**Background**

Builders of die-casting cells need a six-axis robot arm on its own pedestal. They place it beside the casting machine, where it blows off the open die, and some will fit a gripper of their own instead. The arm works in hot air, metal dust and release-agent mist. A stopped robot stops the whole cell.

**Goals**

- Carry 150 kg on the tool flange, with its centre within 200 mm of the flange's centre, and 50 kg of equipment on the arm.
- Reach 3,100 mm from the first axis to the wrist centre.
- Turn A1 to A6 through ±185°, 146°, 274°, ±350°, ±125° and ±350°, at top speeds of 86, 84, 84, 100, 110 and 184°/s.
- Bring a blow-off head for dies 500 mm wide, in four zones that switch separately.
- Let a motor or the whole wrist come off on site. Afterwards the axes must find zero with hand tools and common workshop gauges.

**Constraints**

- Tool flange: ISO 9409-1-125-6-M10.
- The robot's foot stands 880 mm above the floor, to suit existing cells.
- Pedestal and air supply fit on 1.7 m by 1.7 m of floor, apart from the incoming hose.
- Robot, pedestal and equipment weigh less than 3 t together.
- The buyer supplies the control cabinet with its drives, three-phase 400 V and air at 6 bar.
- Volume: 400 a year.
- Cost: a mid-priced machine. Price matters, but lost production costs the user more.
- The maker casts and machines heavy parts, and buys motors and gear units. It cannot cut spiral bevel teeth, and its large mill holds 0.04 mm at best between bores.

The designer's answer:

**What 150 kg at 3.1 m asks of the axes**

1. **Worst load case.** The arm lies level at full stretch. About A2 the payload's lever is 1.25 + 1.50 + 0.23 + 0.20 = 3.18 m. I estimate the wrist at 90 kg, the extension at 20, the arm at 190, the link arm at 180 and the equipment at 50. The moment is 9.81 × (150×3.18 + 90×2.70 + 20×2.01 + 190×1.25 + 180×0.60 + 50×1.25) = 11.5 kN m. About A1, 350 mm further back, it is about 14 kN m.

2. **Serial arm.** A parallelogram would keep the A3 motor low, but its links pass a dead centre within 180° and A3 must turn 274°. So A3 gets its own motor and reducer at the elbow. The link arm is 1,250 mm long, and the wrist centre lies 1,500 mm along the forearm and 55 mm below A3.

3. **Link arm on one side.** The bought cycloidal reducers contain angular-contact bearings that carry the joint. A second bearing opposite A2 would be one more bore to hold in line on a mill with little to spare. The forearm lies back over the middle plane, so the payload stays in line with A1.

**Taking the weight off A2**

4. **A gas-loaded cylinder.** Without help A2's motor must hold 11.5 kN m / 235 = 49 N m, and it gives 36. A counterweight for 6.4 kN m at 0.5 m weighs 1,300 kg and breaks the 3 t limit. A pulling cylinder of 60 mm bore with a 40 mm rod has 1,571 mm² and gives 31.4 kN at 200 bar. Its lever at full stretch is 204 mm, so it takes off 6.4 kN m.

5. **Its geometry.** With the link arm upright, crank pin and trunnions are nearly in line with A2, so the cylinder gives no moment where the motor can hold the load alone. The stroke is 243 mm and moves 0.38 l. Two 0.7 l accumulators, precharged to 125 bar, rise from 140 to about 200 bar, or 235 in a fast move. Sealed spherical bearings at all three pivots need no grease.

**Axis by axis**

6. Motor torque is taken at stall, before losses.

| Axis | Load | Reducer, rated | Motor × ratio |
|---|---|---|---|
| A1 | acceleration | 7.0 kN m | 8.5 kN m |
| A2 | 11.5 − 6.4 = 5.1 kN m | 7.0 kN m | 8.5 kN m |
| A3 | 4.3 kN m | 4.4 kN m | 8.3 kN m |
| A4, A5 | 150×9.81×0.43 = 633 N m | 1,100 N m | 1,990 N m |
| A6 | 150×9.81×0.20 = 294 N m | 600 N m | 1,110 N m |

The A4 and A5 loads leave out the wrist's own small share.

**Turning the wrist from behind the elbow**

7. **Motor position.** Payload, wrist and extension load A3 with 9.81 × (150×1.93 + 90×1.45 + 20×0.76) = 4.3 kN m. Three 13 kg motors at the wrist would add 0.57 kN m and pass the reducer's 4.4. Behind the elbow they help to balance the arm's own neck, and they sit further from the die.

8. **Three nested tubes.** They measure 60×4, 42.4×5.2 and 18×3 mm, with 4.8 and 7 mm of air between them. At most they run at 110/6 × 181 = 3,320 rpm. The inner tube leans on the middle one through a bearing at mid-span. I estimate their whirling speed at 4,100 rpm, still to be tested.

9. **Mitre gears and belts.** They take A5 and A6 round the corners of the wrist. Spiral teeth would run more quietly, but the shop cannot cut them. The straight teeth are hardened, ground and shimmed, and run at 10 m/s.

**Structure**

10. **Castings.** Base, column and link arm are ductile iron, and so is the small swivel housing. Arm, extension, wrist housing and fork are A356 T6, because their weight hangs on A2 and A3. Sand casting suits 400 a year and gives closed, hollow shapes. The extension is 222 mm across with a 13 mm wall. About 2.8 kN m bends it at 7 MPa, of some 60 that A356 T6 bears in fatigue, so stiffness and casting govern, not strength.

11. **Fork joint.** Eight M10 at 40 kN bear on 20 mm spacer washers, which press the aluminium at 183 MPa. Bare 16 mm heads would press it at 377 MPa. Whether the preload lasts in hot air must be tested before release.

12. **A stop for more than one turn.** A1 needs 370°. Pin and striker take up about 27°, so a fixed stop would allow only 333°. The pin therefore rides on a shoe that trails 20° each way, which gives 373°.

**Dust, cables and tool**

13. **Sealing.** A1 to A3 run in oil and the wrist in fluid grease, all behind lip seals. Air at 0.1 bar purges the arm. Both connection boxes have gaskets.

14. **Cables and hoses.** Six motor and six resolver cables cross A1 in a rolling loop under a guard that opens in halves. The harness climbs inside the link arm in two conduits and arches over the elbow. Twelve air hoses loop across A6.

15. **Blow-off head.** Four modules on an 80 mm aluminium profile span 580 mm between the outer nozzle rows. Each has its own valve, and five valves are spare.

16. **Pedestal.** A 1,030 mm shell stands on a plate 1,400 mm square. Eight M24 on a 920 mm circle hold the foot. The 14 kN m pulls the most loaded one with 4×14/(8×0.92) = 7.6 kN.

**Making**

- Large castings: sand cast, then milled. The reducer and motor pilots of column and arm must lie in line within 0.05 mm.
- Shafts, hubs and flanges: turned, with splines hobbed or broached, and seal lands hardened and ground.
- Plate and sheet: plasma or laser cut, bent where needed. The pedestal's foot pads are faced after welding.
- Bought: motors, reducers, bearings, belts, seals, buffers, accumulators, valves and sockets.

**Assembly and service**

1. Weld the pedestal and fit its air supply.
2. Hang the A1 reducer under the column, set both on the base, bolt the base down, and fit the A1 motor.
3. Fit the A2 reducer, its motor and the link arm.
4. Pin in the counterbalance uncharged.
5. Build the arm with its motors and belts, and hang it on the link arm.
6. Add extension, wrist housing and tubes, then build the wrist outward and shim each mitre pair.
7. Fit valves, tool and harness. Fill, charge and set zero.

The input gears of A1 to A3 come out with their motors. So do the brakes, and unlocked the arm would drop, or without payload rise under the cylinder's pull, when A2 or A3 loses its motor. A2 is therefore locked with the link arm level, and A3 with the forearm folded down, each at its end stop. The buffer there is screwed out. A long screw, pushed half into the striker, carries a steel sleeve as high as the buffer in its place. The axis is driven slowly onto the sleeve, 2° past its range, and the screw is tightened into the buffer's thread. A key hole in the fork reaches the A4 case screws, so the wrist comes off whole. At each axis a dial gauge pushes a feeler into a notch to find zero.

**Check against the brief**

- Payload: met for the torques of all axes but A3, on estimated masses. The tilting load on the reducers' bearings is still to be confirmed with their supplier. A3 isn't shown: at 4.3 of 4.4 kN m, under 10 kg more at the wrist would overload it. The wrist must be weighed before release, and A3 given a larger reducer if it is too heavy. The 50 kg of equipment must sit over the elbow or behind it.
- Reach: met, 3,101 mm.
- Ranges: met by the joints, with 370°, 146°, 274°, 700°, 250° and 700°. A4 and A6 have no hard stop and rely on the controller. At the ends the A1 loop, conduits and tool hoses bend more tightly than is usual, so their radii must be checked against the makers' limits, the loops lengthened where they fail, and their life tested.
- Speeds: not yet shown for any axis. For A2 and A3 at full load and full stretch, their motors' torque at top speed is still to be confirmed. On their lasting 5.4 kW they lift at about 60 and 72°/s. At 84°/s, or 1.47 rad/s, A2 takes 5.1 × 1.47 = 7.5 kW and A3 4.3 × 1.47 = 6.3 kW, plus losses, but no lift lasts over 180/84 = 2.1 s. A2's motor then gives 5,100/235 = 22 N m, against 36 at stall. The main motors also need field weakening for the last 6% of speed, so their supplier must confirm this torque at 84/6 × 235 = 3,290 rpm. If they fall short, both axes need stronger motors, which the model doesn't have. This must be settled before release. A4 to A6 need at most 633 × 1.92 = 1.2 of 2.3 kW, but 3,320 rpm is still to be confirmed for their motors, and 86/6 × 235 = 3,370 rpm for A1's. A motor that can't run so fast must be exchanged for one that can.
- Blow-off head: met in width, 580 mm, and in its four zones. The nozzle rows stand 260 mm apart across the flange and 160 mm elsewhere, so even cover is to be tested; if it fails, the two modules beside the flange must move closer together.
- Service and zeroing: met by design, to be tried on the first machine. The locks of A2 and A3 must hold 11.5 and 4.3 kN m, which make 11.5/0.250 = 46 kN and 4.3/0.225 = 19 kN at the strikers. Their M12 and M10 screws, grade 10.9, would bear that at 546 and 330 MPa and yield at 900, and the A2 striker bends at about 110 MPa, where ductile iron yields at 220 or more. Screws, washers and sleeves come in a box with the robot and aren't drawn; the holes for them are. A dead motor can't drive its axis to the lock, so chain hoists must then hold the arm and draw it there with the brake released. At A2 they must hold it from above and from below: with the link arm level, the forearm hanging and nothing on the flange, the weight gives 9.81 × (350×1.25 + 180×0.60) = 5.4 kN m, and the cylinder lifts with 6.4. The tool must come off before a wrist motor does.
- Flange and foot height: met, with six M10 on a 125 mm circle and the foot at 880 mm.
- Floor area: met, about 1.52 by 1.42 m.
- Mass: met, estimated at 2,370 kg.
- Supplies: met. With all six motors at rated torque without end, though, each main motor draws 18 A and its 4 mm² cores bear only about 14 A, so the duty must stay below that. The drive settings, still to be written, must therefore limit each main motor's lasting current to 14 A, which still gives 36 × 14/18 = 28 N m, or 6.6 kN m at A2, which needs 5.1. The wrist motors' 1 mm² cores bear about 6 of their 7 A, so 6 A is their limit; A5 needs 7 × 633/1,990 = 2.2 A.
- Dust and heat: to be tested, at a temperature that the buyers must still name. The connection hood is not sealed; the boxes beside it are.
- Volume: the processes suit 400 a year.
- Cost: not costed; to be worked out before release.
- Tooling limits: respected, but 0.05 mm asked of a mill that holds 0.04 leaves little, so each column and arm casting is measured. The first castings need ultrasound at the A2 hub.

design.py (build123d, millimetres) builds the pieces and their assembly, and ends with product, the parts list, where each made piece names the folder of its shop programs. Part 1 of 5:

FILE: design.py
"""Six-axis foundry robot, 150 kg at 3,100 mm, on its pedestal, with a blow-off bar on the flange."""

import math
from collections import defaultdict, namedtuple
from contextlib import contextmanager
from functools import cache

from build123d import *


# Axes
FOOT = 880  # top of the pedestal
A2_OUT, A2_UP = 350, 750
LINK = 1250
FOREARM, DROP = 1500, 55
FLANGE = 230
POSE = {"A1": -12, "A2": -105, "A3": 97, "A4": 0, "A5": 100, "A6": -5}
RANGE = {"A1": (-185, 185), "A2": (-146, 0), "A3": (-119, 155), "A4": (-350, 350), "A5": (-125, 125), "A6": (-350, 350)}

# Pedestal and base
PLATE, PLATE_T = 1400, 40
SHELL_D, SHELL_T = 1030, 12
RING_D, RING_BORE, RING_T, RING_SKIM = 1110, 820, 40, 2  # the pads under the feet are faced after welding
FOOT_R, FOOT_T, FOOT_CIRCLE = 503, 45, 920
FLOOR, SHELF = 25, 30  # floor of the cable trough, and shelf under the connection housing
GUARD_LOW, GUARD_HIGH, GUARD_T = (430, 106), (392, 320), 3  # inside radius and height
STOP_AT, STOP_R, STOP_FLOOR, STOP_TOP, KEEPER_T = 228, 235, 151.5, 202, 15  # trailing stop of A1: angle on the base, radius and heights
STOP_TRAVEL, STOP_PAD_AT, GUIDE_END = 20, 48, 64  # degrees each way: its travel, the middle of its pads, and the corners of its guide
HOUSING_X, HOUSING_Y, HOUSING_TOP, HOUSING_T = (-600, -442), 140, 210, 4
BOX, BOX_WALL, LID_T = (160, 150, 90), 6, 4

# Column and counterbalance
A1_FACE, A2_FACE, A3_FACE = 200, -120, -185  # output faces of the reducers
MOTOR_BACK, A3_MOTOR = 230, 100  # motor face behind the A1 and A2 output faces, and beside the arm's middle
DECK, DECK_TOP, DECK_R = 326, 342, 432
PLINTH_TOP, PLINTH_WALL = 386, 14  # the closed box that carries the counterbalance
FEED_POST = (-370, -88, 36)  # in the box, under the ear: it carries the ear, and feeds it from a riser under the deck
CORE_HOLES = [(-400, -200), (-400, 40), (-290, -30)]  # in its floor
TOWER_R = 240
TRUNNION = Vector(-385, -260, 640)
EAR_GAP, EAR_T, BRACKET_SEAT = 154, 36, 505
CRANK = Vector(-210, -260, -30)
DRUM_D, DRUM_T, DRUM_Z = 280, 5, (-185, 365)
END_PLATE_R, TIE_CIRCLE = 172, 300
BARREL_D, PISTON_D, ROD_D, ROD_L, ROD_END = 80, 60, 40, 376, 70
# All three pivots are sealed spherical plain bearings, hard chrome on PTFE fabric, which need no grease: GE 40, ISO 12240-1
Pivot = namedtuple("Pivot", "d outside sphere inner_wide outer_wide")
PIVOT = Pivot(40, 62, 53, 28, 22)
PIVOT_AT, EAR_SEAT, END_FLOAT = 137.5, EAR_GAP + 3, 0.5  # from the drum's axis to a trunnion bearing's middle, and to the spot face in an ear

# Link arm: rows of (y at A2, y at A3, radius at A2, radius at A3, half the waist), from the inner face outward
LINK_ROWS = [(-235, -192, 140, 132, 104), (-250, -215, 163, 145, 121), (-285, -285, 178, 156, 136), (-455, -338, 150, 126, 111), (-557, -372, 62, 58, 54)]
LINK_WALL = 15
LUGS_Y = ((-340, -286), (-234, -196))
SPACER_D, CRANK_STEP, CRANK_FLOOR, CRANK_BACK = 50, -231, -203, -174  # the crank pin's stepped, blind bore in the lugs, and the back of its boss

# Arm, from A3
ARM_BACK, ARM_FRONT, EXTENSION = -225, 558, 400
MOTOR_PITCH = 155
ARM_ROWS = [(-222, -290, 180, 74, 16), (-50, -252, 150, 76, 22), (150, -210, 104, 86, 48), (310, -186, 76, 104, 88), (440, -174, 64, 116, 112), (562, -169, 59, 112, 110)]  # x, bottom, top, half width, corner
ARM_WALL = 14
PAD_TOP, VALVE_PLATE_T = 200, 5

# Wrist, from its centre
A4_FACE, A5_FACE, A6_FACE = -310, 45, 192
FORK_ROOT, FORK_PILOT, CHEEK, CHEEK_R = -288, 140, 100, 108
A5_APEX, A6_APEX = -225, -210
MITRE_MODULE, MITRE_TEETH, MITRE_FACE, MITRE_BACK = 2.5, 24, 10, 44
MITRE_PLAY = 0.06  # each gear's share of the backlash
SHIM = 1  # behind each mitre gear or its cartridge: stacked from 0.2 to 1.8, in steps of 0.05, to the measured mounting distance
PULLEY_AT, RIM_T = 115, 2
TENSIONER, TENSIONER_THROW, ROLLER_D, ROLLER_BORE = (-115, 41), 8, 32, 27
BELT_PITCH, BELT_WIDE, ARM_TEETH, WRIST_TEETH = 5, 20, 48, 40  # HTD 5M
SPLINE_MODULE, SPLINE_TEETH = 0.8, {"A4": 66, "A5": 41, "A6": 16}  # involute, centred on the flanks
SPLINE_PLAY = {"A4": 0.14, "A5": 0.14, "A6": 0.03}
TOOL_CIRCLE = 125  # ISO 9409-1-125-6-M10
BEAM, BEAM_ENDS, ADAPTER_T = 80, (-330, 550), 40

# Making
STOCK = 4  # on the machined faces of castings
DRAFT = math.tan(math.radians(2))
LEAST_DRAFT = 1  # degrees, on tall walls
LEAD_IN = 0.5
EDGE, CAST_EDGE = 0.4, 1  # the break of edges that a hand meets: on plate, and where a milled face runs out into a cast skin
TIGHT = 0.011  # seats of bearings and keyed hubs: m5 on shafts, N7 in housings
HUB_PLAY = 0.035  # keyed gears, pulleys and coupling, F7 on the k6 shafts of their motors: they are pushed on by hand
PILOT_PLAY = 0.03  # pilots over 100 mm: within H7
PILOT_IN_LINE = 0.05  # zone for the pilots of a main reducer and its motor: at worst it takes 0.04 off the backlash of the input gear
GASKET, GASKET_SET = 1.5, 1.2  # free, and screwed down
PORT_PITCH = 1.5  # oil ports M16 x 1.5, DIN 3852
PITCH = {3: 0.5, 4: 0.7, 5: 0.8, 6: 1, 8: 1.25, 10: 1.5, 12: 1.75, 16: 2, 20: 2.5, 24: 3}
TAP_DRILL = {3: 2.5, 4: 3.3, 5: 4.2, 6: 5, 8: 6.8, 10: 8.5, 12: 10.2, 16: 14, 20: 17.5, 24: 21}
CLEAR = {3: 3.4, 4: 4.5, 5: 5.5, 6: 6.6, 8: 9, 10: 11, 12: 13.5, 16: 17.5, 20: 22, 24: 25}

X, Y, Z, O = Vector(1, 0, 0), Vector(0, 1, 0), Vector(0, 0, 1), Vector(0, 0, 0)

# Bought reducers: z runs from the output face toward the motor. Rings of screws are (circle, count, thread).
Reducer = namedtuple("Reducer", "outside body carrier length flange case_ring output_ring pinion")
MAIN = Reducer(420, 350, 290, 150, (55, 90), (384, 16, 16), (240, 12, 16), 81)
ELBOW = Reducer(370, 310, 250, 120, (45, 75), (340, 24, 12), (205, 12, 16), 44)
WRIST = Reducer(200, 168, 132, 70, (33, 55), (184, 12, 8), (104, 6, 12), 37)
HAND = Reducer(180, 150, 116, 64, (30, 50), (165, 12, 6), (100, 12, 8), 32.5)

# Bought servo motors: z runs from the flange face toward the back.
Motor = namedtuple("Motor", "side length flange pilot circle screw shaft shaft_l key bearing_at")
BIG_MOTOR = Motor(192, 290, 16, 180, 215, 12, 38, 80, 10, 9)
SMALL_MOTOR = Motor(126, 245, 12, 110, 130, 8, 24, 50, 8, 4)
MOTOR_SHAFT_SEAL = (BIG_MOTOR.shaft + 2, 55, 7)  # DIN 3760, in the flange of the main motors: it keeps the gear oil from winding and brake

# End stops: bought buffers on a stud, and the cast strikers that meet them face on, OVERRUN degrees past the range
Buffer = namedtuple("Buffer", "d high stud stud_l")
A1_BUFFER, A2_BUFFER, A3_BUFFER, A5_BUFFER = Buffer(50, 100, 10, 16), Buffer(63, 63, 12, 20), Buffer(50, 50, 10, 20), Buffer(30, 15, 8, 10)
Striker = namedtuple("Striker", "r y thick inner outer tip buffer")
A2_STRIKER, A3_STRIKER = Striker(250, -95, 56, 216, 284, -62, A2_BUFFER), Striker(225, -153, 44, 192, 272, -122, A3_BUFFER)
OVERRUN, A2_STRIKER_LEAD = 2, 25

# Mastering: a gauge's pin drops into a notch in the next link when the axis stands here, to a small part of one turn of its resolver
MASTER = {"A1": -30, "A2": -80, "A3": 90, "A4": 0, "A5": 0, "A6": 0}
GAUGE_REACH, GAUGE_PITCH, GAUGE_R, TAB_T = 22, 1, 260, 14  # from collar to notch; thread M12 x 1; radius and tab of the gauges at A2 and A3


# Sketches and features that the pieces share

def across(axis, at=0):
    """The plane square to an axis. Its sketch coordinates are (y, z), (x, z) or (x, y)."""
    return {"x": Plane.YZ.offset(at), "y": Plane.XZ.offset(-at), "z": Plane.XY.offset(at)}[axis]


def facing(at, out, x=None):
    """A place whose z points along out."""
    return Plane(origin=Vector(at), z_dir=out, x_dir=x or (Y if abs(out.X) > 0.9 else X - out * out.X)).location


def polar(r, angle):
    return r * math.cos(math.radians(angle)), r * math.sin(math.radians(angle))


def round_about(at, out, circle, count, first=0):
    """Points on a bolt circle; count may be a list of angles."""
    angles = count if isinstance(count, (list, tuple)) else [first + 360 * k / count for k in range(count)]
    return [(facing(at, out) * Pos(*polar(circle / 2, a))).position for a in angles]


def outline(points, plane=Plane.XZ):
    """A polygon; a third number rounds that corner."""
    with BuildSketch(plane) as sketch:
        Polygon(*[p[:2] for p in points], align=None)
        for u, v, r in (p for p in points if len(p) == 3):
            fillet(sketch.vertices().sort_by_distance((u, v, 0))[0], r)
    return sketch.sketch


def band(circles, plane=Plane.XY, grow=0):
    """The outline of a band laid anticlockwise round circles (u, v, radius); a negative radius presses it in."""
    circles = [(Vector(u, v), r + grow) for u, v, r in circles]
    leaves = [math.atan2((b - a).Y, (b - a).X) - math.acos((r - s) / (b - a).length) for (a, r), (b, s) in zip(circles, circles[1:] + circles[:1])]
    arcs = []
    for (centre, r), come, go in zip(circles, leaves[-1:] + leaves, leaves):
        sweep = (go - come) % math.tau - (math.tau if r < 0 else 0)
        arcs.append([centre + Vector(math.cos(come + sweep * f), math.sin(come + sweep * f)) * r for f in (0, 0.5, 1)])
    edges = [e for arc, after in zip(arcs, arcs[1:] + arcs[:1]) for e in (Edge.make_three_point_arc(*arc), Edge.make_line(arc[2], after[0]))]
    return plane * Face(Wire(edges))


def arc_slot(r, start, end, width):
    with BuildSketch() as sketch:
        SlotArc(Edge.make_circle(r, start_angle=start, end_angle=end), width)
    return sketch.sketch


def corners(u0, v0, u1, v1, r):
    """The circles of a rounded rectangle."""
    return [(u0 + r, v0 + r, r), (u1 - r, v0 + r, r), (u1 - r, v1 - r, r), (u0 + r, v1 - r, r)]


def boss(circles, axis, root, tip, draft=DRAFT):
    """A drafted boss or pocket, largest at its root."""
    shrink = abs(tip - root) * draft
    if len(circles) == 1:
        (u, v, r), = circles
        a, b = (across(axis, at).from_local_coords((u, v)) for at in (root, tip))
        return Solid.make_cone(r, r - shrink, abs(tip - root), Plane(a, z_dir=b - a)) if draft else rod(a, (b - a).normalized(), 2 * r, abs(tip - root))
    face = band(circles, across(axis, root))
    if not draft:
        return Solid.extrude(face, across(axis, tip).origin - across(axis, root).origin)
    return Solid.make_loft([face.outer_wire(), band(circles, across(axis, tip), -shrink).outer_wire()], True)


def rod(at, way, d, length):
    return Solid.make_cylinder(d / 2, length, Plane(Vector(at), z_dir=way))


def block(low, high):
    return Solid.make_box(*(Vector(high) - Vector(low)), Plane(Vector(low)))


def spun(points, at=O, out=Z):
    """A solid of revolution from (radius, height) points."""
    return facing(at, out) * Solid.revolve(outline(points).face(), 360, Axis.Z)


# Machined features. "out" points toward the spindle.
Seat = namedtuple("Seat", "at out d high inner fit", defaults=(0, False))  # round face or bore, from its floor outward; inner: what is open before
Slot = namedtuple("Slot", "at to out d high")  # round-ended, from its floor outward
Track = namedtuple("Track", "at out d high r start end")  # a slot along an arc about at
Rim = namedtuple("Rim", "at out d high", defaults=(CAST_EDGE,))  # a chamfer round a face
Groove = namedtuple("Groove", "at out d high inner")  # behind a bore
Hole = namedtuple("Hole", "at out d deep tap thread fit point pitch sink", defaults=(0, 0, False, 140, 0, 0))  # from its mouth inward; pitch: if not coarse; sink: the break of its mouth


def tapped(points, out, size, thread):
    return [Hole(Vector(p), out, TAP_DRILL[size], thread + 3 * PITCH[size], size, thread) for p in points]


def drilled(points, out, size, deep):
    return [Hole(Vector(p), out, CLEAR[size], deep) for p in points]


def from_behind(holes, thickness):
    return [h._replace(at=h.at - h.out * thickness, out=-h.out) for h in holes]


def spot_faces(holes, d, high):
    return [Seat(h.at, h.out, d, high) for h in holes]


def bore(mouth, out, d, deep, inner=None):
    """A close bore with a lead-in; if nothing else is said it was cored."""
    return Seat(Vector(mouth) - out * deep, out, d, deep, d - 2 * STOCK if inner is None else inner, True)


def cutters(cuts):
    """What a list of machined features takes away."""
    solids = []
    for c in cuts:
        r = c.d / 2
        if isinstance(c, Hole):
            wall = [(c.tap / 2, 0), (c.tap / 2, -c.thread), (r, -c.thread)] if c.tap else [(r + c.sink, 0), (r, -c.sink)] if c.sink else [(r, 0)]
            solids.append(spun([(0, 0), *wall, (r, -c.deep), (0, -c.deep - r / math.tan(math.radians(c.point / 2)))], c.at, c.out))
        elif isinstance(c, Slot):
            run = Vector(c.to) - Vector(c.at)
            solids.append(facing(c.at, c.out, run.normalized()) * boss([(0, 0, r), (run.length, 0, r)], "z", 0, c.high, 0))
        elif isinstance(c, Track):
            solids.append(facing(c.at, c.out) * Solid.extrude(arc_slot(c.r, c.start, c.end, c.d).face(), Z * c.high))
        elif isinstance(c, Rim):
            solids.append(spun([(r - c.high - 1, 1), (r + 1, 1), (r + 1, -c.high - 1)], c.at, c.out))
        elif isinstance(c, Seat) and c.fit:
            solids.append(spun([(0, 0), (r, 0), (r, c.high - LEAD_IN), (r + LEAD_IN, c.high), (0, c.high)], c.at, c.out))
        else:
            solids.append(rod(c.at, c.out, c.d, c.high))
    return solids


Gland = namedtuple("Gland", "cord deep wide")  # a step for an O-ring, squeezed by 23 %
CASE_GLAND, MOTOR_GLAND = Gland(3.5, 2.7, 4.8), Gland(2, 1.55, 2.8)


def pilot(mouth, out, d, deep, gland=None):
    """The cored bore for a spigot, with a step for an O-ring where oil stands behind it."""
    if not gland:
        return [bore(mouth, out, d + PILOT_PLAY, deep, d - 2 * STOCK)]
    floor = Vector(mouth) - out * gland.deep
    return [Seat(floor, out, d + 2 * gland.wide, gland.deep, d - 2 * STOCK), *pilot(floor, out, d, deep - gland.deep)]


def reducer_seat(size, face, out, boss_d, first=0, gland=None):
    """Face, pilot bore and tapped ring for the case of a reducer whose output face is at face and looks along out."""
    seat, (circle, count, screw) = Vector(face) - out * size.flange[1], size.case_ring
    return [Seat(seat, out, boss_d, STOCK + 1, size.body - 16), *pilot(seat, out, size.body, size.length - size.flange[1] + 2, gland),
            *tapped(round_about(seat, out, circle, count, first), out, screw, 2 * screw + 2)]


def motor_threads(size, face, out):
    return tapped(round_about(face, out, size.circle, 4, 45), out, size.screw, 2 * size.screw)


def motor_seat(face, out):
    return [*pilot(face, out, BIG_MOTOR.pilot, 8, MOTOR_GLAND), *motor_threads(BIG_MOTOR, face, out)]


def gauge_thread(place, t):
    """Through a tab; place lies under the collar of the gauge."""
    return Hole(place.position, place.z_axis.direction, 12 - GAUGE_PITCH, t + 3, 12, t + 2.5, pitch=GAUGE_PITCH)


def notch(at, out):
    return Hole(Vector(at), out, 3, 3)


def stud_thread(place, buffer):
    return tapped([place.position], place.z_axis.direction, buffer.stud, buffer.stud_l + 1.5 * PITCH[buffer.stud])[0]


def buffer_seats(striker, centre, low, high):
    """For each end of a striker's sweep: the frame of its lug (x outward, z toward the high end), its side, and the foot of the buffer, square to both drafted faces."""
    lugs = [Pos(centre) * Rot(0, -angle - side * OVERRUN, 0) * Pos(0, 0, side * (striker.thick / 2 + striker.buffer.high)) for angle, side in ((low, -1), (high, 1))]
    return [(lug, side, lug * facing((striker.r, striker.y, 0), Vector(0, -DRAFT, -side).normalized())) for lug, side in zip(lugs, (-1, 1))]


def stop_block(striker, circles, root, tip, side=1):
    """A drafted block that has this outline at the level of the buffers; side mirrors it."""
    grow = abs(root - striker.y) * DRAFT
    return boss([(u, side * v, r + grow) for u, v, r in circles[::side]], "y", root, tip)


def drain_seat(face, out):
    """The O-ring's recess over the oil hole of a main reducer's carrier."""
    return Seat(Vector(face) + X * MAIN.output_ring[0] / 2 - out * MOTOR_GLAND.deep, out, 20, MOTOR_GLAND.deep)


def oil_hole(at, out, deep, **more):
    return Hole(Vector(at), out, 16 - PORT_PITCH, deep, 16, 15, pitch=PORT_PITCH, **more)


def oil_port(at, out, deep, high=12):
    return [Seat(Vector(at), out, 28, high), oil_hole(at, out, deep)]


# Turned pieces: (diameter, where it ends) from z = 0 upward, outside and inside. A bore of 0 is solid; a third number is a longer lead-in at the end.
Turned = namedtuple("Turned", "outside inside", defaults=((),))


def contour(steps, side):
    """The (radius, z) line of the outside (side 1) or the bore (side -1), with a lead-in on each edge."""
    line, start = [], 0
    for k, (d, end, *nose) in enumerate(steps):
        for z, way, near in ((start, 1, k - 1), (end, -1, k + 1)):
            proud, lead = ((d - steps[near][0]) * side, LEAD_IN) if 0 <= near < len(steps) else (d, max([LEAD_IN, *nose]))
            line += [(d / 2 - side * lead, z), (d / 2, z + way * lead)][::way] if d and proud > 2.5 else [(d / 2, z + way * (0 < proud < 1))]
        start = end
    return line


def half_section(shape):
    inside = contour(shape.inside or [(0, shape.outside[-1][1])], -1)
    if len(inside) > 2:
        inside = [p for k, p in enumerate(inside) if p[0] or k in (0, len(inside) - 1) or inside[k - 1][0] or inside[k + 1][0]]
    return outline(contour(shape.outside, 1) + inside[::-1])


def rims(blank, *outs):
    """For each direction, the cut edges round the largest flat face that looks that way and round its windows, where it doesn't run into a bend."""
    found = []
    for out in outs:
        face = max((f for f in blank.faces().filter_by(GeomType.PLANE) if f.normal_at().dot(out) > 0.999), key=lambda f: f.area)
        edges = [*face.outer_wire().edges(), *(e for window in face.inner_wires() for e in window.edges().filter_by(GeomType.LINE))]
        found.append((out, [e for e in edges if not all(blank.solid().is_inside(e @ 0.5 - out + (e % 0.5).cross(out) * aside) for aside in (-0.1, 0.1))]))
    return found


def dressed(blank, *outs):
    """The blank with the cut edges of those faces broken."""
    with BuildPart() as piece:
        add(blank)
        chamfer([e for _, rim in rims(piece.part, *outs) for e in rim], EDGE)
    return piece.part


def folded(path, t, r, plane):
    """The section of a bent sheet along its middle line, with inside radius r."""
    with BuildSketch(plane) as sketch:
        with BuildLine():
            FilletPolyline(*path, radius=r + t / 2)
        trace(line_width=t)
    return sketch.sketch


# Base frame

FOOT_ANGLES = [a + b for a in (45, 135, 225, 315) for b in (-11, 11)]
FOOT_HOLES = drilled(round_about(Z * FOOT_T, Z, FOOT_CIRCLE, FOOT_ANGLES), Z, 24, FOOT_T + 6)
A1_OUTPUT_HOLES = drilled(round_about(Z * (A1_FACE - 35), Z, *MAIN.output_ring[:2], 15), -Z, 16, 44)
CONE_SLOPE = (GUARD_LOW[0] - GUARD_HIGH[0]) / (GUARD_HIGH[1] - GUARD_LOW[1])
GUARD_THREADS = [h for a in range(30, 360, 60) for h in tapped([(*polar(GUARD_LOW[0] - 14 * CONE_SLOPE, a), GUARD_LOW[1] + 14)], Vector(*polar(1, a), CONE_SLOPE).normalized(), 6, 11)]
HOUSING_THREADS = tapped([(x, y, SHELF) for x in (-575, -470) for y in (-100, 100)], Z, 8, 15)
HOLDER_SPAN, HOLDER_HIGH = 80, 80
LOOP_START = Rot(0, 0, 148) * Pos(338, 0, FLOOR)


def holder_threads(place, thread=13):
    """The two threads under a conduit holder."""
    return tapped([(place * Pos(x, 0)).position for x in (-HOLDER_SPAN / 2, HOLDER_SPAN / 2)], place.z_axis.direction, 8, thread)


STOP_TRACK = Track(Z * STOP_FLOOR, Z, 64, STOP_TOP - STOP_FLOOR + 1, STOP_R, STOP_AT - STOP_PAD_AT - 4, STOP_AT + STOP_PAD_AT + 4)
PAD_FEET = [Rot(0, 0, STOP_AT + side * STOP_PAD_AT) * facing((STOP_R - 2.5, side * A1_BUFFER.high / 2, (STOP_FLOOR + STOP_TOP) / 2), Y * -side) for side in (1, -1)]
KEEPER_WIDE = 116
KEEPER_SEAT = STOP_TRACK._replace(at=Z * STOP_TOP, d=KEEPER_WIDE + 4, high=STOCK + 1)
PAD_WALLS = [Slot(*(Vector(*tuple((foot * Pos(x, 0, 10)).position)[:2], STOP_FLOOR) for x in (-26, 26)), Z, 20, STOP_TRACK.high) for foot in PAD_FEET]
STOP_GUIDE = [(*polar(130, STOP_AT - GUIDE_END), 30), (*polar(272, STOP_AT - GUIDE_END), 30), (0, 0, 301), (*polar(272, STOP_AT + GUIDE_END), 30), (*polar(130, STOP_AT + GUIDE_END), 30)]
KEEPER_THREADS = tapped([(*polar(STOP_R + r, STOP_AT + a), STOP_TOP) for r in (-44, 44) for a in range(-50, 51, 20)], Z, 12, 23)
PIN_ANGLES, PIN_D = (45, 225), 20  # one round and one diamond pin, DIN 6321
PIN_HOLES = [Hole(p, -Z, PIN_D, FOOT_T + 2, fit=True) for p in round_about(Z * 3, Z, FOOT_CIRCLE, PIN_ANGLES)]
A1_DRAIN_SEAT = drain_seat(Z * A1_FACE, Z)
A1_DRAIN = [Hole(A1_DRAIN_SEAT.at, Z, 10, 19), Hole(Vector(165, 0, A1_FACE - 19), X, 10.5, 46, 12, 14, point=118, pitch=PORT_PITCH)]
POST_R, POST_FOOT = 472, 62
POST_THREAD = tapped([(POST_R, 0, POST_FOOT)], Z, 12, 22)
EARTH_THREAD = tapped([(-570, 40, SHELF)], Z, 8, 15)
BASE_CUTS = [*(Seat(h.at - Z * FOOT_T, -Z, 90, STOCK + 1) for h in FOOT_HOLES), *spot_faces(A1_OUTPUT_HOLES, 28, 5), *PIN_HOLES,
             Seat(Z * (A1_FACE + 3), Z, 340, STOCK + 1), bore(Z * (A1_FACE + 3), Z, MAIN.carrier + PILOT_PLAY, 3, 0), *from_behind(A1_OUTPUT_HOLES, 35),
             *spot_faces(FOOT_HOLES, 46, 5), *from_behind(FOOT_HOLES, FOOT_T),
             KEEPER_SEAT, STOP_TRACK, *PAD_WALLS, *KEEPER_THREADS, *HOUSING_THREADS, *EARTH_THREAD, *spot_faces(POST_THREAD, 28, 30), *POST_THREAD, A1_DRAIN_SEAT, A1_DRAIN[0]]
STOP_PAD_THREADS = [h for foot in PAD_FEET for h in from_behind(tapped([foot.position], foot.z_axis.direction, A1_BUFFER.stud, 48), 44)]
BASE_HOLES = [*holder_threads(LOOP_START, 15), *GUARD_THREADS, A1_DRAIN[1], *STOP_PAD_THREADS]


@cache
def base_casting():
    """The solid and its cores: foot ring, cable trough, and the pillar under the A1 reducer, which flares toward the ring."""
    r, ledge = GUARD_LOW[0] - 0.2, GUARD_LOW[1] - 0.5
    top = A1_FACE + 3 + STOCK
    with BuildPart() as solid:
        revolve(outline([(0, 3), (FOOT_R, 3), (FOOT_R - 2, FOOT_T + 5, 10), (r + 10, ledge, 6), (r, ledge), (r - 28 * CONE_SLOPE, ledge + 28, 3), (406, ledge + 28, 4),
                         (401, FLOOR, 12), (278, FLOOR, 20), (166, 156, 40), (164, top), (0, top)]), Axis.Z)
        with PolarLocations(0, 4, 45):
            add(boss([(*polar(486, -14), 53), (*polar(540, 0), 53), (*polar(486, 14), 53), (0, 0, -432)], "z", ledge + 1, FOOT_T + 3), mode=Mode.SUBTRACT)
        add(boss(corners(-640, -275, -435, 275, 8), "z", ledge + 1, SHELF), mode=Mode.SUBTRACT)
        add(boss(corners(HOUSING_X[0], -150, -420, 150, 12), "z", 3, SHELF))
        add(boss(STOP_GUIDE, "z", 10, STOP_TOP - 3))  # guide of the trailing stop
        loft([Pos(0, 0, z) * arc_slot(STOP_R, STOP_TRACK.start, STOP_TRACK.end, KEEPER_WIDE - less) for z, less in ((STOP_TOP - 4, 0), (STOP_TOP + STOCK, 1))])
        loft([Pos(0, 0, z) * arc_slot(STOP_R, STOP_TRACK.start, STOP_TRACK.end, STOP_TRACK.d - less) for z, less in ((STOP_FLOOR + STOCK, 10), (STOP_TOP + STOCK, 6))], mode=Mode.SUBTRACT)
        add([boss([(h.at.X, h.at.Y, 40)], "z", 3, -STOCK) for h in FOOT_HOLES])
    with BuildPart() as room:
        revolve(outline([(0, -60), (262, -60), (266, 3), (150, 138, 20), (148, A1_FACE - 38, 10), (0, A1_FACE - 38)]), Axis.Z)
        add(boss([(u, v, r - 18) for u, v, r in STOP_GUIDE], "z", 2, STOP_FLOOR - 18))
        add(boss(corners(-50, SHELF + 4, 110, 92, 14), "x", -470, -360, 0))  # cable window
    return solid.part, room.part


def machined(casting, cuts):
    solid, room = casting
    with BuildPart() as piece:
        add(solid)
        if room:
            add(room, mode=Mode.SUBTRACT)
        add(cutters(cuts), mode=Mode.SUBTRACT)
    return piece.part


@cache
def make_base_frame():
    return machined(base_casting(), BASE_CUTS + BASE_HOLES)


# Rotating column

A2_CENTRE = Vector(A2_OUT, 0, A2_UP)
A2_SEAT = A2_FACE + MAIN.flange[1]
GEAR_HUBS = [(Z * A1_FACE, Z), (A2_CENTRE + Y * A2_FACE, Y)]  # the output faces of A1 and A2, and the way to their motors
TOWER_PARTING = A2_SEAT + 13.5  # of the cores round the tower: its stop lugs are drafted both ways from here
LUG_WEB = A2_SEAT + 45  # inside the tower the stop lugs are cored out to a web that ends here
A2_STOPS = buffer_seats(A2_STRIKER, A2_CENTRE, *(-end - A2_STRIKER_LEAD for end in RANGE["A2"][::-1]))
FAR_EAR = TRUNNION.Y + EAR_GAP
NEAR_EAR = TRUNNION.Y - EAR_GAP - EAR_T
CRADLE_TOP = [(NEAR_EAR, 455), (NEAR_EAR, BRACKET_SEAT + STOCK), (NEAR_EAR + 40, BRACKET_SEAT + STOCK)]
CRADLE = {-490: [(-305, DECK + 1), *CRADLE_TOP, (NEAR_EAR + 42, 450), (-278, DECK + 1)],  # sections (y, z) at x
          -175: [(-372, DECK + 1), *CRADLE_TOP, (NEAR_EAR + 42, 440), (-345, DECK + 1)],
          -20: [(-420, DECK + 1), (-444, 382), (-444, 402), (-420, 402), (-416, 380), (-396, DECK + 1)],
          150: [(-404, DECK + 1), (-408, 344), (-408, 354), (-394, 354), (-392, 344), (-388, DECK + 1)]}
BRACKET_HOLES = drilled([(x, NEAR_EAR + EAR_T / 2, BRACKET_SEAT - 45) for x in (-420, -260)], -Z, 16, 52)
BRACKET_DOWELS = [Hole(Vector(x, NEAR_EAR + EAR_T / 2, BRACKET_SEAT), Z, 12, 87, fit=True) for x in (-455, -225)]  # reamed with the bracket, its bore in line with the ear's on a mandrel
POCKET_THREADS = tapped([(x, NEAR_EAR + 2, 482) for x in (-368, -208)], -Y, 16, 24)  # for the fork pockets used in transport
LOOP_END = Rot(0, 0, 218) * Pos(300, 0, DECK) * Rot(180, 0, 0)
CABLE_HOLDER = Pos(90, -290, DECK_TOP) * Rot(0, 0, 75)
AIR_HOLDER = Pos(250, -280, DECK_TOP) * Rot(0, 0, 50)
A1_GAUGE = Pos(*polar(POST_R, -MASTER["A1"]), DECK + 18)
A2_TAB = Pos(A2_CENTRE) * Rot(0, MASTER["A2"] + A2_STRIKER_LEAD, 0)
A2_GAUGE = A2_TAB * facing((GAUGE_R, A2_STRIKER.tip + GAUGE_REACH, 0), Y)
# The filler of A1; the drain of A2, and its filler, which sets the level at three quarters
COLUMN_PLUGS = [oil_port((30, -155, A1_FACE + 188), Z, 32), *(oil_port(A2_CENTRE + Vector(x, A2_FACE + 186, z), Y, 32, 30) for x, z in ((0, -156), (125, 93)))]
CLAMP_THREAD = tapped([(-155, 45, A1_FACE + 188)], Z, 8, 13)
EAR_SCREW = tapped([(TRUNNION.X, FAR_EAR + EAR_T / 2, TRUNNION.Z + 50)], Z, 10, 33)
A1_MOTOR_FACE = Z * (A1_FACE + MOTOR_BACK)


def ear_seat(side):
    """Spot face and bore for a trunnion pin."""
    return [Seat(TRUNNION + side * EAR_SEAT, -side, SPACER_D, STOCK + 1), bore(TRUNNION + side * EAR_SEAT, -side, PIVOT.d, EAR_T - 2.5, 0)]


COLUMN_HOLES = [*motor_threads(BIG_MOTOR, A1_MOTOR_FACE, Z), COLUMN_PLUGS[0][1], *CLAMP_THREAD, *(h for at in (LOOP_END, CABLE_HOLDER, AIR_HOLDER) for h in holder_threads(at, 20)),
                *(stud_thread(foot, A2_BUFFER) for *_, foot in A2_STOPS), *from_behind([gauge_thread(A1_GAUGE, 18)], 18), *from_behind([gauge_thread(A2_GAUGE, TAB_T)], TAB_T)]
COLUMN_CUTS = [*reducer_seat(MAIN, Z * A1_FACE, -Z, 428, gland=CASE_GLAND), *reducer_seat(MAIN, A2_CENTRE + Y * A2_FACE, -Y, 428, gland=CASE_GLAND),
               Groove(A1_MOTOR_FACE, -Z, BIG_MOTOR.pilot + PILOT_PLAY, 8, 168), Groove(A1_MOTOR_FACE + Z * 8, -Z, 256, 8, 168),
               Groove(A1_MOTOR_FACE + Z * (8 - MOTOR_GLAND.deep), -Z, BIG_MOTOR.pilot + 2 * MOTOR_GLAND.wide, 8, BIG_MOTOR.pilot),
               Seat(A2_CENTRE + Y * (A2_FACE + MOTOR_BACK), Y, 256, STOCK + 1, 164), *motor_seat(A2_CENTRE + Y * (A2_FACE + MOTOR_BACK), Y),
               *spot_faces(POCKET_THREADS, 32, 4), *POCKET_THREADS,
               Slot((-490, NEAR_EAR + 20, BRACKET_SEAT), (-170, NEAR_EAR + 20, BRACKET_SEAT), Z, 50, STOCK + 1), *spot_faces(BRACKET_HOLES, 28, 50), *BRACKET_HOLES, *BRACKET_DOWELS,
               *ear_seat(Y), *spot_faces(EAR_SCREW, 16, 20), *EAR_SCREW,
               *COLUMN_PLUGS[1], *COLUMN_PLUGS[2]]


def tower(inset):
    """The tower round A2, or the room inside it."""
    side = [(A2_OUT, A2_UP, TOWER_R), (180, DECK - 60, 44), (300, DECK - 60, 44)]
    front = [(A2_SEAT + 3 + inset, 200), (215 - inset, 200), (150 - inset, 1000), (A2_SEAT + 3 + inset, 1000)]
    with BuildPart() as part:
        add(boss([(u, v, r - inset) for u, v, r in side], "y", -100, 300, 0))
        draft(part.faces().filter_by(Plane.XZ, reverse=True), across("y", A2_SEAT), -LEAST_DRAFT)
        extrude(outline(front, across("x", A2_OUT)), 300, both=True, mode=Mode.INTERSECT)
        fillet(part.faces().sort_by(Axis.Y)[-1].edges(), 36 - inset)
        fillet(part.faces().sort_by(Axis.Y)[0].edges(), 10)
        split(bisect_by=across("z", DECK_TOP + (4 if inset else -4)))
    return part.part


def lean(rise):
    return rise * math.tan(math.radians(LEAST_DRAFT))


def rib(points, axis, middle, t, level):
    """An upright wall on this outline, t thick at that level, and thicker toward the deck."""
    section = [(middle + side * (t / 2 + lean(level - z)), z) for side, z in ((-1, DECK), (1, DECK), (1, level + 200), (-1, level + 200))]
    with BuildPart() as part:
        extrude(outline(points, across(axis, middle)), t, both=True)
        extrude(outline(section, across("x" if axis == "y" else "y")), 600, both=True, mode=Mode.INTERSECT)
    return part.part


@cache
def column_casting():
    """Deck, gear hubs of A1 and A2, tower, and the cradle of the counterbalance on a closed box that ties it to the hub."""
    seat, back = MAIN.flange[1] - STOCK, MOTOR_BACK + STOCK
    hub = [(0, seat), (213, seat), (215, 126), (212, 150, 20), (185, 188, 20), (130, 188, 12), (126, back), (0, back)]
    gear_room = [(0, seat - 60), (169, seat - 60), (171, seat), (171, 164, 8), (100, 164, 10), (86, 205, 20), (86, back), (84, back + 50), (0, back + 50)]
    deck = [(0, 0, DECK_R), (-440, 60, 50), (-440, -275, 50), (-1, -1, DECK_R - 1), (35, -18, DECK_R - 12)]
    ear = [(-489, DECK + 2), (-215, DECK + 2), (-235, 470, 200), (-430, 790, 48), (-485, 500, 200)]
    plinth = [(-440, 60, 48), (-440, -275, 48), (-230, -303, 20), (-152, -245, -52), (-115, -160, 20), (-130, 125, 20), (-405, 125, 20)]
    a1_striker = [(STOP_TOP + KEEPER_T + 3, 14, 32), (250, 14.6, 33), (DECK + 1, 16.2, 62)]  # height, and half its radial and tangential sizes
    lugs = [at * stop_block(A2_STRIKER, [(inner, near, 4), (outer, 4, 4), (outer, 12, 4), (inner, far, 4)], root, tip, side) for at, side, _ in A2_STOPS
            for inner, outer, near, far, root, tip in ((216, 282, 4, 52, TOWER_PARTING, -132), *((150, 276, -10, 90, TOWER_PARTING, y) for y in (A2_SEAT + 2, 50)))]
    with BuildPart() as solid:
        add(boss(deck, "z", DECK, DECK + 30))
        fillet(solid.faces().sort_by(Axis.Z)[-1].edges(), 6)
        add(boss([(u, v, r - 16) for u, v, r in deck], "z", DECK + 31, DECK_TOP, 0.5), mode=Mode.SUBTRACT)
        add(Solid.make_loft([Wire.make_polygon([(x + lean(z - DECK), y, z) for y, z in points]) for x, points in CRADLE.items()], True))
        add(rib(ear, "y", FAR_EAR + EAR_T / 2 - 0.5, EAR_T + 1, TRUNNION.Z - 38))
        for x in (-474, -292):
            add(rib([(FAR_EAR + 10, DECK + 2), (92, DECK + 2), (88, 430, 40), (FAR_EAR + 10, 510)], "x", x, 13, 510))
        add(rib([(-290, DECK + 2), (190, DECK + 2), (190, 760), (0, 470, 300), (-289, 365)], "y", 139, 12, 640))  # behind the tower
        add(boss(corners(-60, 100, 60, 138, 4), "z", DECK + 2, A1_MOTOR_FACE.Z - 2))  # ties the rib to the hub
        add(tower(0))
        add(spun(hub, *GEAR_HUBS[0]))
        add(rod(A2_CENTRE + Y * (A2_SEAT - STOCK), Y, 426, 20))
        add(boss(plinth, "z", DECK + 2, PLINTH_TOP))
        add(lugs)
        add([A2_TAB * boss(corners(220, -18, outer, 18, 8), "y", y, A2_STRIKER.tip + GAUGE_REACH - TAB_T, 0) for outer, y in ((246, -16), (GAUGE_R + 16, A2_GAUGE.position.Y))])
        add(boss([(*polar(r, -MASTER["A1"]), size) for r, size in ((POST_R, 18), (DECK_R - 40, 38))], "z", DECK, A1_GAUGE.position.Z))
        loft([Rot(0, 0, STOP_AT - 180) * band(corners(STOP_R + 4 - w, -half, STOP_R + 4 + w, half, 5), across("z", z)) for z, w, half in a1_striker], ruled=True)
        add(Rot(0, 0, STOP_AT - 180) * boss([(170, -90, 20), (STOP_R, -58, 10), (STOP_R, 58, 10), (170, 90, 20)], "z", DECK + 1, A1_FACE + MAIN.flange[1] + 2))
    with BuildPart() as room:
        add(tower(13))
        add(rod(A2_CENTRE + Y * 90, Y, 350, 170))
        add(boss([(u, v, r - PLINTH_WALL) for u, v, r in plinth], "z", DECK_TOP, PLINTH_TOP - PLINTH_WALL))
        add([boss([(x, y, 28)], "z", DECK_TOP + 1, DECK - 40) for x, y in CORE_HOLES])
        add([spun(hub, *GEAR_HUBS[0]), spun([hub[0], (216, seat), *hub[2:]], *GEAR_HUBS[1]), boss([FEED_POST], "z", DECK, PLINTH_TOP)], mode=Mode.SUBTRACT)
        add([lug & rod(A2_CENTRE + Y * LUG_WEB, -Y, 700, 200) for lug in lugs], mode=Mode.SUBTRACT)
        add([spun(gear_room, at, out) for at, out in GEAR_HUBS])
        add(boss([(*polar(295, 238), 40), (*polar(285, 262), 40)], "z", DECK_TOP + 20, DECK - 20, 0))  # the harness comes up here
    return solid.part, room.part


@cache
def make_rotating_column():
    return machined(column_casting(), COLUMN_CUTS + COLUMN_HOLES)


BRACKET_SCREW = tapped([(TRUNNION.X, NEAR_EAR + EAR_T / 2, TRUNNION.Z + 50)], Z, 10, 33)
BRACKET_CUTS = [Slot((-490, NEAR_EAR + EAR_T / 2, BRACKET_SEAT), (-160, NEAR_EAR + EAR_T / 2, BRACKET_SEAT), -Z, 50, STOCK + 1),
                *tapped([h.at + Z * 45 for h in BRACKET_HOLES], -Z, 16, 30), *(h._replace(out=-Z, deep=14) for h in BRACKET_DOWELS), *ear_seat(-Y),
                *spot_faces(BRACKET_SCREW, 16, 40), *BRACKET_SCREW]


@cache
def bracket_casting():
    low = BRACKET_SEAT - STOCK + 5
    with BuildPart() as solid:
        add(boss([(-478, low, 5), (-185, low, 5), (-408, 692, 36)], "y", NEAR_EAR + EAR_T, NEAR_EAR))
    return solid.part, None


@cache
def make_trunnion_bracket():
    return machined(bracket_casting(), BRACKET_CUTS)


# Link arm: z from A2 to A3

def on_outer_face(z):
    """A place on the link arm's sloping outer face; its x points up the arm."""
    low, high = LINK_ROWS[-1][:2]
    along = Vector(0, high - low, LINK).normalized()
    return facing((0, low + (high - low) * z / LINK, z), X.cross(along), along)


LOWER_STRAP, UPPER_STRAP = facing((0, -524, 272), -Y, -Z), on_outer_face(995)
STRAP_HOLES = [(0, -22), (0, 22)]
A2_OUTPUT_HOLES = drilled(round_about(Y * (A2_FACE - 35), Y, *MAIN.output_ring[:2], 15), -Y, 16, 44)
A3_OUTPUT_HOLES = drilled(round_about((0, A3_FACE - 35, LINK), Y, *ELBOW.output_ring[:2], 15), -Y, 16, 44)
STRIKERS = [(A2_STRIKER, Rot(0, A2_STRIKER_LEAD - 90, 0), -283, A2_FACE), (A3_STRIKER, Pos(0, 0, LINK) * Rot(0, 90, 0), -232, A3_FACE)]  # with place, root and the face of its hub
# Locks of A2 and A3 for when their motors are off: a screw through the striker into the thread of a buffer, with a sleeve in the buffer's place
LOCK_PLACES = [at * Pos(s.r, s.y - (s.thick + s.buffer.high - 1) * DRAFT, side * (1 - s.thick / 2)) * facing(O, Vector(0, -DRAFT, -side).normalized())
               for (s, at, *_), side in zip(STRIKERS, (-1, 1))]  # under the screw's washer; side is that of the buffer
LOCK_HOLES = [drilled([place.position], place.z_axis.direction, s.buffer.stud, s.thick + 4)[0] for (s, *_), place in zip(STRIKERS, LOCK_PLACES)]
LOCK_SEATS = [Seat(h.at, h.out, 2 * h.d, 10) for h in LOCK_HOLES]
A2_DRAIN_SEAT = drain_seat(Y * A2_FACE, Y)
LOAD_THREADS = tapped([(x, on_outer_face(z).position.Y - 4, z) for x in (-62, 62) for z in (315, 475)], -Y, 10, 13)  # bosses for equipment
FACE_THREADS = tapped([(on_outer_face(755) * Pos(0, y)).position for y in (-42, 42)], on_outer_face(755).z_axis.direction, 8, 18)
CRANK_THREAD = Hole(Vector(CRANK.X, CRANK_BACK, CRANK.Z), Y, TAP_DRILL[16], CRANK_BACK - CRANK_FLOOR + 8, 16, CRANK_BACK - CRANK_FLOOR + 4)
CAP_THREADS = tapped(round_about((0, A3_FACE - 38, LINK), Y, 130, 3, 90), -Y, 6, 12)
LINK_CUTS = [Seat(Y * (A2_FACE + 3), Y, 340, STOCK + 1), bore(Y * (A2_FACE + 3), Y, MAIN.carrier + PILOT_PLAY, 3, 0),
             Seat((0, A3_FACE + 3, LINK), Y, 290, STOCK + 1), bore((0, A3_FACE + 3, LINK), Y, ELBOW.carrier + PILOT_PLAY, 3, 0), A2_DRAIN_SEAT,
             *(notch((at * Pos(GAUGE_R, striker.tip)).position, Y) for striker, at, *_ in STRIKERS),
             *spot_faces(A2_OUTPUT_HOLES + A3_OUTPUT_HOLES, 28, 5), *from_behind(A2_OUTPUT_HOLES + A3_OUTPUT_HOLES, 35), *CAP_THREADS,
             bore((CRANK.X, LUGS_Y[0][0], CRANK.Z), -Y, SPACER_D, CRANK_STEP - LUGS_Y[0][0], 0), bore((CRANK.X, CRANK_STEP, CRANK.Z), -Y, PIVOT.d, CRANK_FLOOR - CRANK_STEP, 0), CRANK_THREAD,
             *(h for strap in (LOWER_STRAP, UPPER_STRAP) for h in tapped([(strap * Pos(*p)).position for p in STRAP_HOLES], strap.z_axis.direction, 8, 18))]


def link_body(wall):
    """The flowing body, or the room inside it: two lofts that meet at the parting."""
    wires = []
    for (low, high, r2, r3, waist), shift, thin in zip(LINK_ROWS, (-1, -0.7, 0, 0.3, 1), (0.5, 0.9, 1, 1, 0.5)):
        along = Vector(0, high - low, LINK)
        plane = Plane((0, low + shift * wall, 0), x_dir=X, z_dir=X.cross(along))
        circles = [(0, 0, r2), (waist + 500, 0.76 * along.length, -500), (0, along.length, r3), (-waist - 500, 0.76 * along.length, -500)]
        wires.append(band(circles, plane, -wall * thin).outer_wire())
    skins = [f for part in (wires[:3], wires[2:]) for f in Solid.make_loft(part).faces() if f.geom_type != GeomType.PLANE]
    return Solid(Shell([*skins, Face(wires[0]), Face(wires[-1])])).fix()


@cache
def link_casting():
    """Hollow, and open at both ends of its outer side, where the conduits go in and out."""
    lower_mouth = [(-600, 250), (-500, 238, 60), (-385, 120, 200), (-262, -70, 200), (-196, -220), (-600, -220)]
    upper_mouth = [(-450, 1046), (-372, 1046, 15), (-296, 1172, 220), (-288, 1450), (-450, 1450)]
    lug = [(CRANK.X, CRANK.Z, 48), (-150, 20, 30), (-135, 135, 34)]
    strikers = [at * stop_block(s, corners(inner, -half, outer, half, 4), root, tip) for s, at, root, face in STRIKERS
                for inner, outer, half, tip in ((s.inner, s.outer, s.thick / 2, s.tip), (s.inner - 56, s.r, s.thick / 2 - 6, face))]
    with BuildPart() as solid:
        add(link_body(0))
        add(spun([(0, -276), (171, -276), (164, A2_FACE + 3 + STOCK), (0, A2_FACE + 3 + STOCK)], O, Y))
        add(spun([(0, -240), (146, -240), (141, A3_FACE + 3 + STOCK), (0, A3_FACE + 3 + STOCK)], Z * LINK, Y))
        add([*strikers, boss(corners(-60, 230, 60, 310, 12), "y", -500, LOWER_STRAP.position.Y, 0.25)])
        add([boss([(h.at.X, h.at.Z, 15)], "y", h.at.Y + 26, h.at.Y) for h in LOAD_THREADS])
        add(on_outer_face(865) * boss(corners(-80, -42, 80, 42, 8), "z", -2, 2, 0.5))  # pad for the type plate
        for mouth in (lower_mouth, upper_mouth):
            extrude(outline(mouth, across("x")), 300, both=True, mode=Mode.SUBTRACT)
        add(rod(CRANK - Y * 34, Y, 93, 68), mode=Mode.SUBTRACT)
    with BuildPart() as room:
        add(link_body(LINK_WALL))
        add(block((-300, -600, 70), (300, 0, LINK - 122)) + block((-300, -600, 70), (300, A3_FACE - 38, LINK)), mode=Mode.INTERSECT)
        add(spun([(0, A2_FACE - 38), (146, A2_FACE - 38, 10), (152, -285), (140, -480), (0, -480)], O, Y))
        add(spun([(0, A3_FACE - 38), (134, A3_FACE - 38, 10), (141, -290), (139, -380), (0, -380)], Z * LINK, Y))
        add([strikers[2], *(rod(h.at, Y, 24, 26) for h in LOAD_THREADS)], mode=Mode.SUBTRACT)
    return solid.part.fuse(*[boss(lug, "y", *span, 0) for span in LUGS_Y], boss([(CRANK.X, CRANK.Z, 32)], "y", LUGS_Y[1][1], CRANK_BACK)), room.part


@cache
def make_link_arm():
    return machined(link_casting(), LINK_CUTS + LOAD_THREADS + FACE_THREADS + LOCK_HOLES + LOCK_SEATS)


# Arm: x from A3 toward the wrist

A3_SEAT = A3_FACE + ELBOW.flange[1]
WRIST_MOTORS = {"A4": Vector(ARM_BACK, 0, -DROP + MOTOR_PITCH), "A6": Vector(ARM_BACK, 0, -DROP), "A5": Vector(ARM_BACK, 0, -DROP - MOTOR_PITCH)}
A3_STOPS = buffer_seats(A3_STRIKER, O, *(180 + end for end in RANGE["A3"]))
PAD_THREADS = tapped([(x, y, PAD_TOP) for x in (-150, 240) for y in (-40, 40)], Z, 10, 22)
BELT_WINDOW, BELT_COVER_AT = [(-180, -205, 20), (-180, 95, 20)], 82
BELT_COVER_THREADS = tapped([(x, BELT_COVER_AT, z) for x in (-210, -150) for z in (-170, -10, 70)], Y, 6, 14)
TUBE_JOINT, TUBE_PILOT = (136, 8), 180  # screw ring and register between arm, extension and wrist
SHAFT_WEB, RETAINER_R = -150, 46.5
RETAINER_THREADS = tapped([(SHAFT_WEB, 0, z - DROP) for z in (-RETAINER_R, RETAINER_R)], -X, 4, 11)
A3_TAB = Rot(0, 180 - MASTER["A3"], 0)
A3_GAUGE = A3_TAB * facing((GAUGE_R, A3_STRIKER.tip + GAUGE_REACH, 0), Y)
ARM_PLUGS = [oil_port((60, 52, z), Y, 56, 54) for z in (128, -128)]  # filler and drain of A3
A3_SHANK, A3_SEAL = 45, 62  # the pinion of A3 passes through its shaft seal

PURGE_THREAD = Hole(Vector(190, 30, 92), Z, 10.5, 20, 12, 14, pitch=PORT_PITCH)
MOTOR_SHIFT = {"A4": 5, "A6": 0, "A5": 5}  # the belted motors slide on slotted flanges: in to take the belt, out to tension it
ARM_CUTS = [*reducer_seat(ELBOW, Y * A3_FACE, -Y, 384, gland=CASE_GLAND), bore(Y * -50, -Y, A3_SEAL, 8, 52),
            Seat(Y * A3_MOTOR, Y, 262, STOCK + 1, 164), Rim(Y * A3_MOTOR, Y, 258), *motor_seat(Y * A3_MOTOR, Y), Slot(*(Vector(u, BELT_COVER_AT, v) for u, v, _ in BELT_WINDOW), Y, 82, STOCK), *BELT_COVER_THREADS,
            *(Seat(at, -X, 176, STOCK + 1, 96) for at in WRIST_MOTORS.values()), *(h for at in WRIST_MOTORS.values() for h in motor_threads(SMALL_MOTOR, at, -X)),
            *(bore(at, -X, SMALL_MOTOR.pilot + MOTOR_SHIFT[axis] + PILOT_PLAY, 6, SMALL_MOTOR.pilot - 2 * STOCK) for axis, at in WRIST_MOTORS.items()), bore((SHAFT_WEB, 0, -DROP), -X, 77.97, 20, 70),
            Seat((ARM_FRONT, 0, -DROP), X, 246, STOCK + 1, 90), Rim((ARM_FRONT, 0, -DROP), X, 238), bore((ARM_FRONT, 0, -DROP), X, TUBE_PILOT, 4, 90), *tapped(round_about((ARM_FRONT - 4, 0, -DROP), X, *TUBE_JOINT, 22.5), X, 12, 30),
            *PAD_THREADS, *spot_faces([PURGE_THREAD], 24, 10), PURGE_THREAD, *(c for plug in ARM_PLUGS for c in (*plug, Hole(plug[1].at - Y * 104, -Y, 14, 52)))]
ARM_HOLES = [*RETAINER_THREADS, *(stud_thread(foot, A3_BUFFER) for *_, foot in A3_STOPS), *from_behind([gauge_thread(A3_GAUGE, TAB_T)], TAB_T)]


def arm_section(x, bottom, top, half, r):
    """Flat sides, and a top and bottom that fall away from the parting."""
    fall = (half - r) * DRAFT
    points = [(0, bottom), (half, bottom + fall), (half, top - fall), (0, top), (-half, top - fall), (-half, bottom + fall)]
    path = []
    for before, here, after in zip(points[-1:] + points, points, points[1:] + points[:1]):
        a, p, b = (Vector(x, *q) for q in (before, here, after))
        u, v = (a - p).normalized(), (b - p).normalized()
        path.append([p + u * r, p + (u + v) * r * (1 - math.sqrt(0.5)), p + v * r] if here[0] else [p])
    return Wire([e for arc, after in zip(path, path[1:] + path[:1]) for e in ([Edge.make_three_point_arc(*arc)] if len(arc) > 1 else []) + [Edge.make_line(arc[-1], after[0])]])


@cache
def arm_casting():
    """A tall flat box behind the elbow that runs out into a round neck."""
    axis = Z * -DROP
    lugs = [at * stop_block(A3_STRIKER, corners(inner, near, outer, far, 4), 0, tip, side) for at, side, _ in A3_STOPS
            for inner, outer, near, far, tip in ((193, 254, 0, 32, -181), (140, 220, 3, 29, A3_SEAT + 2))]
    ends, roots = ([(*tuple((at * Pos(r, 0, side * 17)).position)[::2], 15) for at, side, _ in A3_STOPS] for r in (A3_STRIKER.r, 170))
    webs = [boss(ends, "y", 0, -174), boss([(u, v, r - 4) for u, v, r in ends[::-1] + roots], "y", 0, A3_SEAT + 3)]
    scoop = boss([(0, 0, 440)], "y", -120, -102, 2.5) & block((280, -130, -200), (450, -90, 100))  # where the link arm passes
    with BuildPart() as solid:
        add(Solid.make_loft([arm_section(*row) for row in ARM_ROWS]))
        add(spun([(0, ARM_FRONT - 36), (104, ARM_FRONT - 36), (119, ARM_FRONT - 16, 5), (119, ARM_FRONT + STOCK), (0, ARM_FRONT + STOCK)], axis, X))
        add(spun([(0, A3_SEAT - STOCK), (188 - STOCK - CAST_EDGE, A3_SEAT - STOCK), (188, A3_SEAT + CAST_EDGE), (192, 0), (190, 20, 20), (136, 66, 20),
                  (128, A3_MOTOR + STOCK), (0, A3_MOTOR + STOCK)], O, Y))
        add(scoop, mode=Mode.SUBTRACT)
        add(lugs + webs)
        add([A3_TAB * boss(corners(180, -half, outer, half, 8), "y", y, A3_GAUGE.position.Y - TAB_T) for outer, half, y in ((238, 22, -60), (GAUGE_R + 16, 18, A3_GAUGE.position.Y))])
        add([boss(corners(-64, at.Z - 64, 64, at.Z + 64, 14), "x", ARM_BACK + 6, ARM_BACK - STOCK, 0) for at in WRIST_MOTORS.values()])
        add(boss([(u, v, r + 20) for u, v, r in BELT_WINDOW], "y", 60, BELT_COVER_AT + 3))
        add([rod(h.at, -Z, 26, 150) for h in PAD_THREADS] + [block((h.at.X - 5, -40, 50), (h.at.X + 5, 40, PAD_TOP - 10)) for h in PAD_THREADS[::2]])
    with BuildPart() as room:
        add(Solid.make_loft([arm_section(x, bottom + ARM_WALL, top - ARM_WALL, half - ARM_WALL, max(r - ARM_WALL, 8)) for x, bottom, top, half, r in ARM_ROWS]))
        add(block((ARM_BACK + 18, -200, -400), (ARM_FRONT - 30, 200, 400)), mode=Mode.INTERSECT)
        add(spun([(0, -41), (175, -41, 8), (175, 13, 12), (130, 52), (0, 52)], O, Y))
        add([Pos(0, ARM_WALL) * scoop, *(rod(hole.at + Y * 9, -Y, 32, 110) for _, hole in ARM_PLUGS)], mode=Mode.SUBTRACT)
        add([rod(Y * -120, Y, 330, 79), rod(Y * -50, Y, 110, 14), rod((SHAFT_WEB, 0, -DROP), X, 108, 30), block((SHAFT_WEB + 4, -90, -DROP - 40), (SHAFT_WEB + 24, 90, -DROP + 40)),
             rod(Y * 52, Y, 250, 60)], mode=Mode.SUBTRACT)
        add(spun([(0, -170), (149, -170), (151, A3_SEAT - STOCK), (151, -50, 5), (26, -50), (26, 0), (86, 0), (86, A3_MOTOR + STOCK), (84, 160), (0, 160)], O, Y))
        add([rod((SHAFT_WEB, 0, -DROP), -X, 92, 57), rod((SHAFT_WEB - 5, 0, -DROP), X, 70, 45), rod((ARM_FRONT - 50, 0, -DROP), X, 100, 130), *(rod(at + X * 25, -X, SMALL_MOTOR.pilot - 2 * STOCK, 90) for at in WRIST_MOTORS.values())])
        add(boss(BELT_WINDOW, "y", 40, 120))
    return solid.part, room.part


@cache
def make_arm_housing():
    return machined(arm_casting(), ARM_CUTS + ARM_HOLES)


# Extension and wrist housing: z along the forearm, from their rear faces

TUBE_HOLES = drilled(round_about(Z * 18, Z, *TUBE_JOINT, 22.5), Z, 12, 30)
WRIST_HOLES = drilled(round_about(Z * 18, Z, *TUBE_JOINT), Z, 12, 30)
GUIDE_THREAD = tapped([(0, 110, EXTENSION - 50)], Y, 16, 26)
GUIDE_PORT = [*spot_faces(GUIDE_THREAD, 30, 3), *GUIDE_THREAD]
EXTENSION_CUTS = [Seat(Z * -4, -Z, 200, STOCK + 1, 80), Seat(Z * EXTENSION, Z, 246, STOCK + 1, 80), bore(Z * EXTENSION, Z, TUBE_PILOT, 4, 80),
                  *tapped(round_about(Z * (EXTENSION - 4), Z, *TUBE_JOINT), Z, 12, 30), *(Hole(h.at + Z * (EXTENSION - 22), Z, 25, 34) for h in TUBE_HOLES),
                  *from_behind(TUBE_HOLES, 22)]
HOUSING_L = FOREARM + A4_FACE - WRIST.flange[1] - ARM_FRONT - EXTENSION
WRIST_HOUSING_CUTS = [Seat(Z * -4, -Z, 200, STOCK + 1, 80), *from_behind(WRIST_HOLES, 22),
                      *reducer_seat(WRIST, Z * (HOUSING_L + WRIST.flange[1]), Z, 240, 15)]
Register = namedtuple("Register", "at out d high inner")  # a face round a spigot
REGISTER = Register(Z * 0.3, -Z, 250, 10, TUBE_PILOT - 0.12)
EXTENSION_RIMS = [Rim(REGISTER.at, -Z, 238), Rim(Z * EXTENSION, Z, 236)]
WRIST_HOUSING_RIMS = [Rim(REGISTER.at, -Z, 236), Rim(Z * HOUSING_L, Z, 234)]


def register():
    return rod(REGISTER.at, -Z, REGISTER.d, REGISTER.high) - spun([(0, 1), (REGISTER.inner / 2, 1), (REGISTER.inner / 2, -4 + LEAD_IN), (REGISTER.inner / 2 - LEAD_IN, -4), (0, -4)])


@cache
def extension_casting():
    end = EXTENSION + STOCK
    solid = spun([(0, -8), (119, -8), (119, 16, 5), (111, 26, 10), (111, end - 32, 10), (118, end - 22, 5), (118, end), (0, end)])
    room = spun([(0, -70), (54, -70), (54, 3), (44, 3), (44, 18, 4), (98, 18, 10), (98, end - 34, 10), (44, end - 34, 4), (44, end - 15), (54, end - 15), (54, end + 60), (0, end + 60)])
    return solid, room - boss([(0, EXTENSION - 50, 17), (0, EXTENSION - 24, 17)], "y", 110, 80, 0)


@cache
def make_arm_extension():
    with BuildPart() as piece:
        add(machined(extension_casting(), EXTENSION_CUTS + EXTENSION_RIMS + GUIDE_PORT))
        add(register(), mode=Mode.SUBTRACT)
    return piece.part


@cache
def wrist_housing_casting():
    end = HOUSING_L + STOCK
    solid = spun([(0, -8), (118, -8), (118, 22, 5), (111, 30, 8), (111, 76, 8), (116, 84, 5), (116, 104, 5), (113, 110, 8), (113, end - 32, 8), (117, end - 26, 5), (117, end), (0, end)])
    room = spun([(0, -70), (54, -70), (54, 3), (44, 3), (44, 18, 4), (99, 18, 10), (99, end - 36, 8), (80, end - 28, 4), (80, end + 60), (0, end + 60)])
    return solid, room


@cache
def make_wrist_housing():
    with BuildPart() as piece:
        add(machined(wrist_housing_casting(), WRIST_HOUSING_CUTS + WRIST_HOUSING_RIMS))
        add(register(), mode=Mode.SUBTRACT)
    return piece.part
